Hand-over note: replacement leaf chain for forklift masts

The customer services forklift trucks and wants a ready-cut length of leaf chain for lifting the fork carriage. Worn chains hold trucks off the road, so the new length must go straight onto the existing anchors and sheave. They expect to take 100,000 lengths a year.

**What it must fit**
- Clevis anchors at both ends, made for 19.05 mm pitch chain. Each has a 7.94 mm connecting pin and two slots 6.7 mm wide, one on each side of a 3.2 mm middle finger.
- 1,047.75 mm between the end holes, within 0.25 % when taut.
- A smooth sheave, 100 mm across the tread, with flanges 28 mm apart.

**Load and duty**
- Up to 9 kN of tension in each chain, shocks included, with seven times that in hand.
- ASME B29.8 sets the minimum breaking load for this size at 73.4 kN. ISO 4347 asks for every chain to be pulled once to 22.7 kN before delivery.
- Two-shift work in yards and warehouses, with rain and dust, at up to 30 m/min. The garage oils the chain from outside and won't take it apart.

**Delivery**
- Each length ships in a flat carton, 200 x 200 x 30 mm inside. Anchors and connecting pins stay on the truck.

**Price**
- No more than 50 dollars a length, ex works.

**The maker**
- A press shop with its own bulk heat treatment. Its dies make one piece a stroke, at no more than 60 strokes a minute. It has no shot-peening machine and no bench for pulling chains.

The designer's answer:

**What the mast asks of the chain**

The chain only pulls. It hangs from one anchor, passes over the sheave and lifts the carriage at the other anchor. Seven times 9 kN is 63 kN, so the standard's 73.4 kN governs. A seventh of that is 10.5 kN, which I take as the working load.

The length is 55 pitches of 19.05 mm. The number is odd, so both ends can be the same kind of link. That link has to fill the clevis slots, so the chain starts and finishes with an open inner link: 28 inner links, 27 outer links and 54 pins.

**Filling the anchor slots**

Each 6.7 mm slot could take one thick plate or two thin ones. One 6.4 mm plate loses at the die, which wants about 1.5 thicknesses of metal round a hole, or 9.6 mm. Plates in the same layer stand end to end, so an eye can reach only half a pitch, 9.5 mm, from its pin. That leaves 5.5 mm of metal round an 8 mm hole.

Two 3.2 mm plates fit the slot with 0.3 mm to spare. Their eyes have 4.9 mm of metal beside the hole, just over 1.5 thicknesses. Every plate can then come from one strip.

**Why an outer link has a third plate**

The four inner plates pull on a pin, and the outer link must pull back. Two outer plates alone would leave the pin as a long beam. At 10.5 kN it would bend with 26 N m, or 530 MPa on a 7.92 mm pin. At 73.4 kN the same elastic sum gives 3,700 MPa, far past the yield of any pin steel.

The space in line with the anchor's middle finger is free, so a centre plate goes there. With the load shared equally, the bending falls to 14 N m, or 300 MPa. At 73.4 kN that is still about 2,070 MPa, so the pin yields before the chain breaks, and only a pull to breaking can prove it. The pin now passes through seven plates: outer, two inner, centre, two inner, outer.

The centre plate helps only if it takes up load early. It has to slip over pins that are already fixed, so its holes need play. With holes at the full pitch, the pins would have to spread 0.11 mm before it pulled. I set the holes 18.95 mm apart, so their far sides span 18.95 + 8.03 = 26.98 mm over pins that span 19.05 + 7.92 = 26.97 mm. Only 0.01 mm is left to take up.

An inner plate wants the same spacing, because a taut link is longer than its hole spacing by the play. One stamping therefore does both jobs, and the chain needs two plate dies instead of three.

**Plate shape and strength**

Each plate is a figure eight, 17.8 mm high and 14.4 mm at the waist, in 42CrMo4 hardened to about 45 HRC (roughly 1,450 MPa). The weakest section is beside the holes: (17.8 - 7.84) x 3.2 = 31.9 mm² in an outer plate and 31.3 mm² in a centre plate. The three plates of an outer link give 95 mm², so 73.4 kN means 773 MPa on average. If the centre plate carried nothing, the outer plates would see 1,150 MPa.

The waist lets the chain fold. At a 120 degree bend, the round end of the next plate in the layer passes the waist with 0.2 to 0.4 mm to spare, depending on the joint play. Straight-sided plates would touch at about 111 degrees, and the carton coil has a 119 degree bend in its middle.

**A joint that turns on one side only**

The pin should turn in the inner plates, where four bores share the wear, and stay still in the outer ones. Outer holes are 7.84 mm, a 0.08 mm press fit. Free holes are 8.03 mm. Bearing pressure in the inner plates is 10,500 / (4 x 3.2 x 7.92) = 104 MPa.

The upper outer plate is pressed down to a set height, not hard against the stack. That leaves 16.6 mm for 16.0 mm of plates, so there is about 0.1 mm between neighbours for oil to creep in from outside.

The press fit alone might creep under years of reversals, so both pin ends are also staked. Their lips spread to 8.8 mm across the link and 8.4 mm along it, wider than the hole, which the pin has opened to 7.92 mm.

**Holes finished in the die**

A punched hole is torn and tapered, and makes a poor bearing. Reaming or grinding would cure that, but each chain has 386 bores and the price is 50 dollars. The die instead pierces both holes small, shaves them at the next station, then blanks the outline.

After quenching, the bores are gauged to ±0.035 mm. The outer fit is generous enough to absorb that: with an h6 pin it stays between 0.036 and 0.115 mm tight. The hard pin sizes the bore as it enters. Plates are tumbled to smooth their edges.

**Pins that are hard under the plates**

Pins are 16MnCr5 wire, cropped, squared up, case-hardened, ground centreless and polished. Squaring up also necks each tip to 7.7 mm over a length of about 2 mm. That is 0.1 mm slimmer than the tightest outer bore, so hard steel still sizes the bores.

Masking the ends would leave soft metal in the press seats. Tips left hard would spread to only 8.0 mm along the link, 0.08 mm wider than the opened hole. I harden the whole pin, then soften its tips by induction, which costs one more pass for 5.4 million pins a year.

At 73.4 kN, equally shared, the most loaded shear plane sees 73,400 / 3 / 49.3 = 496 MPa.

**Bought items and order of assembly**

Strip, wire and oil are bought; no finished parts are. The chain is built straight, layer by layer:

1. Lay the lower outer plates and press in the pins.
2. Add two layers of inner plates, then the centre plates, then two more inner layers.
3. Press on the upper outer plates to height and stake both ends of every pin.
4. Pull to 22.7 kN, measure, flex, oil and coil.

**Check against the brief**

The model that follows still lacks the sorted centre plates described under the weak spots. They hold up its release, and so do the trials of the staking, because the carriage hangs on both.

- **Anchors:** met. Each pair of plates takes 6.4 mm of its 6.7 mm slot, and the tightest hole clears the 7.94 mm pin by 0.055 mm.
- **Length:** not shown yet. Taut between 7.92 mm pins, it is 28 x 19.06 + 27 x 19.05 = 1,048.03 mm. Hole and pin limits move it from 1,047.05 to 1,049.26 mm, and 1,045.1 to 1,050.4 mm is allowed. That leaves 1.1 mm at the long end, or 0.02 mm a pitch, for errors in hole spacing and for stretch in the 22.7 kN pull. Both have to be measured on quenched plates and pulled chains, and the dies' hole spacing corrected to suit.
- **Sheave:** met. The chain is 26.6 mm wide between 28 mm flanges. Each joint bends about 19 degrees on the tread and can bend 120.
- **Carton:** met. The coil is about 161 x 177 mm and 26.6 mm high.
- **9 kN with seven times in hand, and 73.4 kN breaking load:** missed until the centre plates are sorted, and then to be tested. The sum for the plates leaves margin, but the pin yields in bending at 73.4 kN, and the sums simplify how the plates share the load. The pin's core hardness must also be fixed, and its shear strength set against the 496 MPa.
- **22.7 kN pull:** to be tested. The shop must add a pull bench.
- **Two-shift duty:** wear, fatigue and rust are to be tested at up to 30 m/min. The plates are not peened, because the shop can't do it, and only oil protects the steel from rain.
- **50 dollars:** not costed. Steel, press work, hardening, sorting and assembly must be priced before release. Die-shaved bores, one strip, a shared stamping and bulk hardening serve it. Against it, by estimate less than half of the strip ends up as plate, and every pin takes one more pass to soften its tips.
- **100,000 lengths a year:** open. At 193 plates a length and 60 strokes a minute, they take 5,360 press hours, 3,860 of them on the die for inner and centre plates. The shop has to confirm those hours or add a second such die.

The weak spots, the first accepted only with its change:

- **Load sharing:** at the hole limits, the centre plate's share may run from almost nothing to about half, by estimate. With the smallest holes it spans 0.025 mm too little and must be pushed over the pins. Centre plates must be picked, by the span across their holes, from the stock they share with the inner plates, and quenched outer plates checked for hole spacing, which sets the span over the pins. Break and fatigue tests have to set the narrower band, and sorting adds cost.
- **Staking:** the softened tips allow wider lips, but the size drawn is a first choice and needs trials. Push-off tests have to confirm or change it, hardness checks must show the press seats still hard, and the shop must add the induction heater.
- **Shaved bores:** the ±0.035 mm after quenching has to be proved on the first die.
- **Joint play:** it can reach 0.154 mm, which raises the contact pressure.

design.py (build123d, millimetres) builds the pieces and their assembly, and ends with product, the parts list, where each made piece names the folder of its shop programs. Its other words: bodies: what moves as one, the first standing still; joins: how the copies of a body hold; joints: a tree, each at 0 in the pose drawn; order: each copy with the way it comes from, and how far; show: about six seconds of the product at work; set: formed after fitting; part_of: the larger machine; yearly: how many are made in a year; spec: the ratings, loads, sizes and flows of such a product; tolerances: datums, sizes and fits that matter, by piece.

FILE: design.py
from itertools import accumulate

from build123d import *


WORKING_LOAD = 10500  # newtons: a seventh of the standard's breaking load
PRELOAD = 22700

# Plates. The open ends mate with an ISO 4347 LH1234 clevis anchor and its 7.94 mm connecting pin.
PITCH = 19.05
PIN_D = 7.92  # the standard's pin
PLATE_H = 17.8
WAIST = 14.4
PLATE_T = 3.2  # standard strip of this size
EDGE_R = 0.4  # die roll of the outline, on one face
MOUTH_R = 0.2  # die roll of the holes, on the other face, where the pin enters an outer plate
FREE_HOLE = 8.03  # running fit on the pin, with room for the quench's distortion
PRESS_HOLE = 7.84  # 0.08 tight: the pin sizes and cold-works the hardened bore
HOLE_BAND = 0.035  # either way, on a shaved bore after the quench: every pin stays tight
TAKE_UP = 0.01  # what the pins of an outer link spread before its centre plate bears
FREE_SPACING = PITCH - (FREE_HOLE - PIN_D) + TAKE_UP  # free holes stand closer by their play, so the taut chain keeps its pitch
LOBE_R = PLATE_H / 2
WAIST_R = ((PITCH / 2) ** 2 + (WAIST / 2) ** 2 - LOBE_R**2) / (PLATE_H - WAIST)  # tangent to both lobes

# Lacing 3 x 4: the layers of the stack, counted from below
OUTER_LAYERS = (0, 6)
INNER_LAYERS = (1, 2, 4, 5)
CENTRE_LAYER = 3
SIDE_PLAY = 0.1  # lets the joint turn and the oil in
LAYER = PLATE_T + SIDE_PLAY
STACK = OUTER_LAYERS[1] * LAYER + PLATE_T

# Pin, staked at both ends
PROUD = 1.8  # gives the standard's width over the pins
PIN_L = STACK + 2 * PROUD
HEAD_ALONG, HEAD_ACROSS = 8.4, 8.8  # staking spreads the softened tip, necked to 7.7 before, mostly across the link
RIM_R = 0.7
DISH_D, DISH_DEPTH = 5.2, 0.2
DISH_R = (DISH_D**2 / 4 + DISH_DEPTH**2) / (2 * DISH_DEPTH)
LAND = 5.8  # between the two staked flats
STAKE_ANGLE = 35

# The coil, from its middle outward. Even links are inner links, odd ones outer links.
START = (-14.8, 22.3)  # open hole in the middle
FIRST_HEADING = 27
BENDS = [-63, -119, 22, -64, -58, -50, -25, -28, -37, -22, -62, -32, 13, -39, -21, -44, -15, -33,
         -27, -13, -22, -16, -28, -16, -17, -46, -16, -12, -4, -29, -10, -17, -36, -10, -13, -28,
         -20, -11, -9, -23, -12, -10, -25, -11, -14, -16, -35, -9, -15, 7, -23, -24, 18]  # at each pin but the last
FAN = (47, 20, -8, -44)  # the four loose plates on the last pin, from below
MAX_BEND = 120  # just short of where a lobe meets the waist of the link before
PINS = len(BENDS) + 1
HEADINGS = list(accumulate(BENDS, initial=FIRST_HEADING))
SPANS = [PITCH if k % 2 else FREE_SPACING for k in range(PINS + 1)]  # the chain lies slack
HOLES = list(accumulate((Vector(span, 0).rotate(Axis.Z, h) for span, h in zip(SPANS, HEADINGS)), initial=Vector(START)))
OUTER_LINKS = range(1, PINS, 2)
INNER_LINKS = range(0, PINS, 2)  # and the fan after them


def link_plate(hole, spacing):
    """Figure eight: two lobes round the holes, joined by a hollow waist."""
    tangent = Vector(PITCH / 2, 0) + Vector(-PITCH / 2, WAIST / 2 + WAIST_R).normalized() * LOBE_R
    x, y = tangent.X, tangent.Y
    with BuildPart() as plate:
        with BuildSketch():
            with BuildLine():
                ThreePointArc((x, -y), (PITCH / 2 + LOBE_R, 0), (x, y))
                ThreePointArc((x, y), (0, WAIST / 2), (-x, y))
                ThreePointArc((-x, y), (-PITCH / 2 - LOBE_R, 0), (-x, -y))
                ThreePointArc((-x, -y), (0, -WAIST / 2), (x, -y))
            make_face()
        extrude(amount=PLATE_T)
        fillet(plate.edges().group_by(Axis.Z)[-1], EDGE_R)
        with GridLocations(spacing, 0, 2, 1):
            Hole(hole / 2)
        fillet(plate.edges(Select.LAST).group_by(Axis.Z)[0].sort_by(Axis.X), MOUTH_R)
    return plate.part


def make_outer_plate():
    return link_plate(PRESS_HOLE, PITCH)


def make_inner_plate():
    return link_plate(FREE_HOLE, FREE_SPACING)


def make_centre_plate():
    """The same stamping as the inner plate: the far sides of its holes lie against both pins, so it shares the pull."""
    return make_inner_plate()


def make_pin():
    """A plain shank; each end is dished, and staked into two lips that overhang the outer plate."""
    with BuildPart() as pin:
        with BuildSketch(Plane.XY.offset(STACK / 2)):
            Ellipse(HEAD_ALONG / 2, HEAD_ACROSS / 2)
        extrude(amount=PROUD)
        fillet(pin.edges().sort_by(Axis.Z)[-1], RIM_R)
        with Locations((0, 0, PIN_L / 2 - DISH_DEPTH + DISH_R)):
            Sphere(DISH_R, rotation=(90, 0, 0), mode=Mode.SUBTRACT)
        with BuildSketch(Plane.YZ):
            with Locations(Location((LAND / 2, PIN_L / 2), -STAKE_ANGLE)):
                Rectangle(PIN_D, PROUD, align=(Align.CENTER, Align.MIN))
            mirror(about=Plane.YZ)
        extrude(amount=PIN_D, both=True, mode=Mode.SUBTRACT)
        mirror(about=Plane.XY)
        Cylinder(PIN_D / 2, STACK)
    return pin.part


def plate_at(link, layer, heading):
    """The lowest plate lies upside down, so that both outer plates show their rounded face."""
    lying = Pos(0, 0, PLATE_T) * Rot(180, 0, 0) if layer == 0 else Pos()
    return Location(HOLES[link] + (0, 0, PROUD + layer * LAYER), heading) * Pos(SPANS[link] / 2, 0) * lying


def pin_at(hole, heading):
    return Location(HOLES[hole] + (0, 0, PIN_L / 2), heading)


if __name__ == "__main__":
    outer, centre, inner, pin = make_outer_plate(), make_centre_plate(), make_inner_plate(), make_pin()
    assembly = Compound(children=[
        *[plate_at(k, n, HEADINGS[k]) * outer for k in OUTER_LINKS for n in OUTER_LAYERS],  # Outer plate
        *[plate_at(k, CENTRE_LAYER, HEADINGS[k]) * centre for k in OUTER_LINKS],  # Centre plate
        *[plate_at(k, n, HEADINGS[k]) * inner for k in INNER_LINKS for n in INNER_LAYERS],  # Inner plate
        *[plate_at(PINS, n, HEADINGS[-1] + turn) * inner for n, turn in zip(INNER_LAYERS, FAN)],  # Inner plate
        *[pin_at(hole, HEADINGS[k]) * pin for k in OUTER_LINKS for hole in (k, k + 1)],  # Pin
    ])


def copies(link):
    """The pieces of a link, plates from below."""
    if link % 2:
        return [f"Outer plate-{link}", f"Centre plate-{link // 2 + 1}", f"Outer plate-{link + 1}", f"Pin-{link}", f"Pin-{link + 1}"]
    return [f"Inner plate-{2 * link + n + 1}" for n in range(len(INNER_LAYERS))]


def hinge(name, on, moves, hole, bend):
    return {"name": name, "type": "hinge", "on": on, "moves": moves, "at": [HOLES[hole].X, HOLES[hole].Y, PIN_L / 2],
            "axis": [0, 0, 1], "range": [-MAX_BEND - bend, MAX_BEND - bend], "limp": True}


# Each plate of an open end hangs on one pin and swings by itself.
END_PLATES = [f"end plate {n + 1}" for n in range(len(FAN))]

WRAP_PINS = 9  # 20 degrees a pin: a sheave about five pitches across
TAIL = range(32, PINS)
WRAPS = range(34, 42)  # first pin on the sheave
END_SWING = 80


def straight(pins):
    return {f"pin {k}": -BENDS[k - 1] for k in pins}


def over_sheave(first):
    return straight(TAIL) | {f"pin {k}": 180 / WRAP_PINS - BENDS[k - 1] for k in range(first, first + WRAP_PINS)}


def end_at(bend):
    return {name: bend - turn for name, turn in zip(END_PLATES, FAN)}


def shaved(spacing):
    """The limits to which both bores of a plate are gauged."""
    return {"features": [{"at": [side * spacing / 2, 0, PLATE_T / 2], "size": [-HOLE_BAND, HOLE_BAND]} for side in (-1, 1)]}


def laid_on(names):
    return [{"put": [name], "from": [0, 0, 1], "travel": 30} for name in names]


product = {
    "name": "Leaf chain BL634, 55 pitches",
    "yearly": 100000,
    "part_of": "forklift mast",
    "pieces": {
        "Outer plate": {"folder": "outer_plate", "material": "alloy steel 42CrMo4", "finish": "dark grey steel"},
        "Inner plate": {"folder": "inner_plate", "material": "alloy steel 42CrMo4", "finish": "dark grey steel"},
        "Centre plate": {"folder": "inner_plate", "material": "alloy steel 42CrMo4", "finish": "dark grey steel"},
        "Pin": {"folder": "pin", "material": "case-hardening steel 16MnCr5", "finish": "steel", "set": True},
    },
    "tolerances": {"Outer plate": shaved(PITCH), "Inner plate": shaved(FREE_SPACING), "Centre plate": shaved(FREE_SPACING)},
    "bodies": {f"link {k}": copies(k) for k in range(PINS)} | {name: [copy] for name, copy in zip(END_PLATES, copies(PINS))},
    # a centre plate needs no join: it slips over both pins of its link and is shut in by the inner plates
    "joins": [[f"Pin-{p}", f"Outer plate-{o}", how] for k in OUTER_LINKS for p in (k, k + 1) for o in (k, k + 1) for how in ("press", "stake")],
    "joints": [*[hinge(f"pin {k}", f"link {k - 1}", f"link {k}", k, bend) for k, bend in enumerate(BENDS, 1)],
               *[hinge(name, f"link {PINS - 1}", name, PINS, turn) for name, turn in zip(END_PLATES, FAN)]],
    "order": [  # layer by layer, and staked last; the chain is really built straight and coiled afterwards
        *laid_on(copies(k)[0] for k in OUTER_LINKS),
        {"put": [f"Pin-{k + 1}" for k in range(PINS)], "from": [0, 0, 1], "travel": 30},
        *laid_on(copies(k)[n] for n in (0, 1) for k in (*INNER_LINKS, PINS)),
        *laid_on(copies(k)[1] for k in OUTER_LINKS),
        *laid_on(copies(k)[n] for n in (2, 3) for k in (*INNER_LINKS, PINS)),
        *laid_on(copies(k)[2] for k in OUTER_LINKS),
    ],  # then the straight chain is pulled with PRELOAD, which beds in the holes and proves the plates; it is measured, flexed and oiled
    "show": [
        {"move": straight(TAIL[-8:]) | end_at(END_SWING), "seconds": 1},
        {"move": over_sheave(WRAPS[0]) | end_at(0), "seconds": 1.6},
        *[{"move": over_sheave(first), "seconds": 0.25, "steady": True} for first in (*WRAPS[1:], *WRAPS[-2::-1])],
    ],
    "spec": {"size": [None, None, PIN_L], "grams": 2750, "preload_newtons": PRELOAD,
             "loads": [{"on": f"Pin-{PINS}", "newtons": WORKING_LOAD, "way": list((HOLES[PINS] - HOLES[PINS - 1]) / PITCH)}]},
}
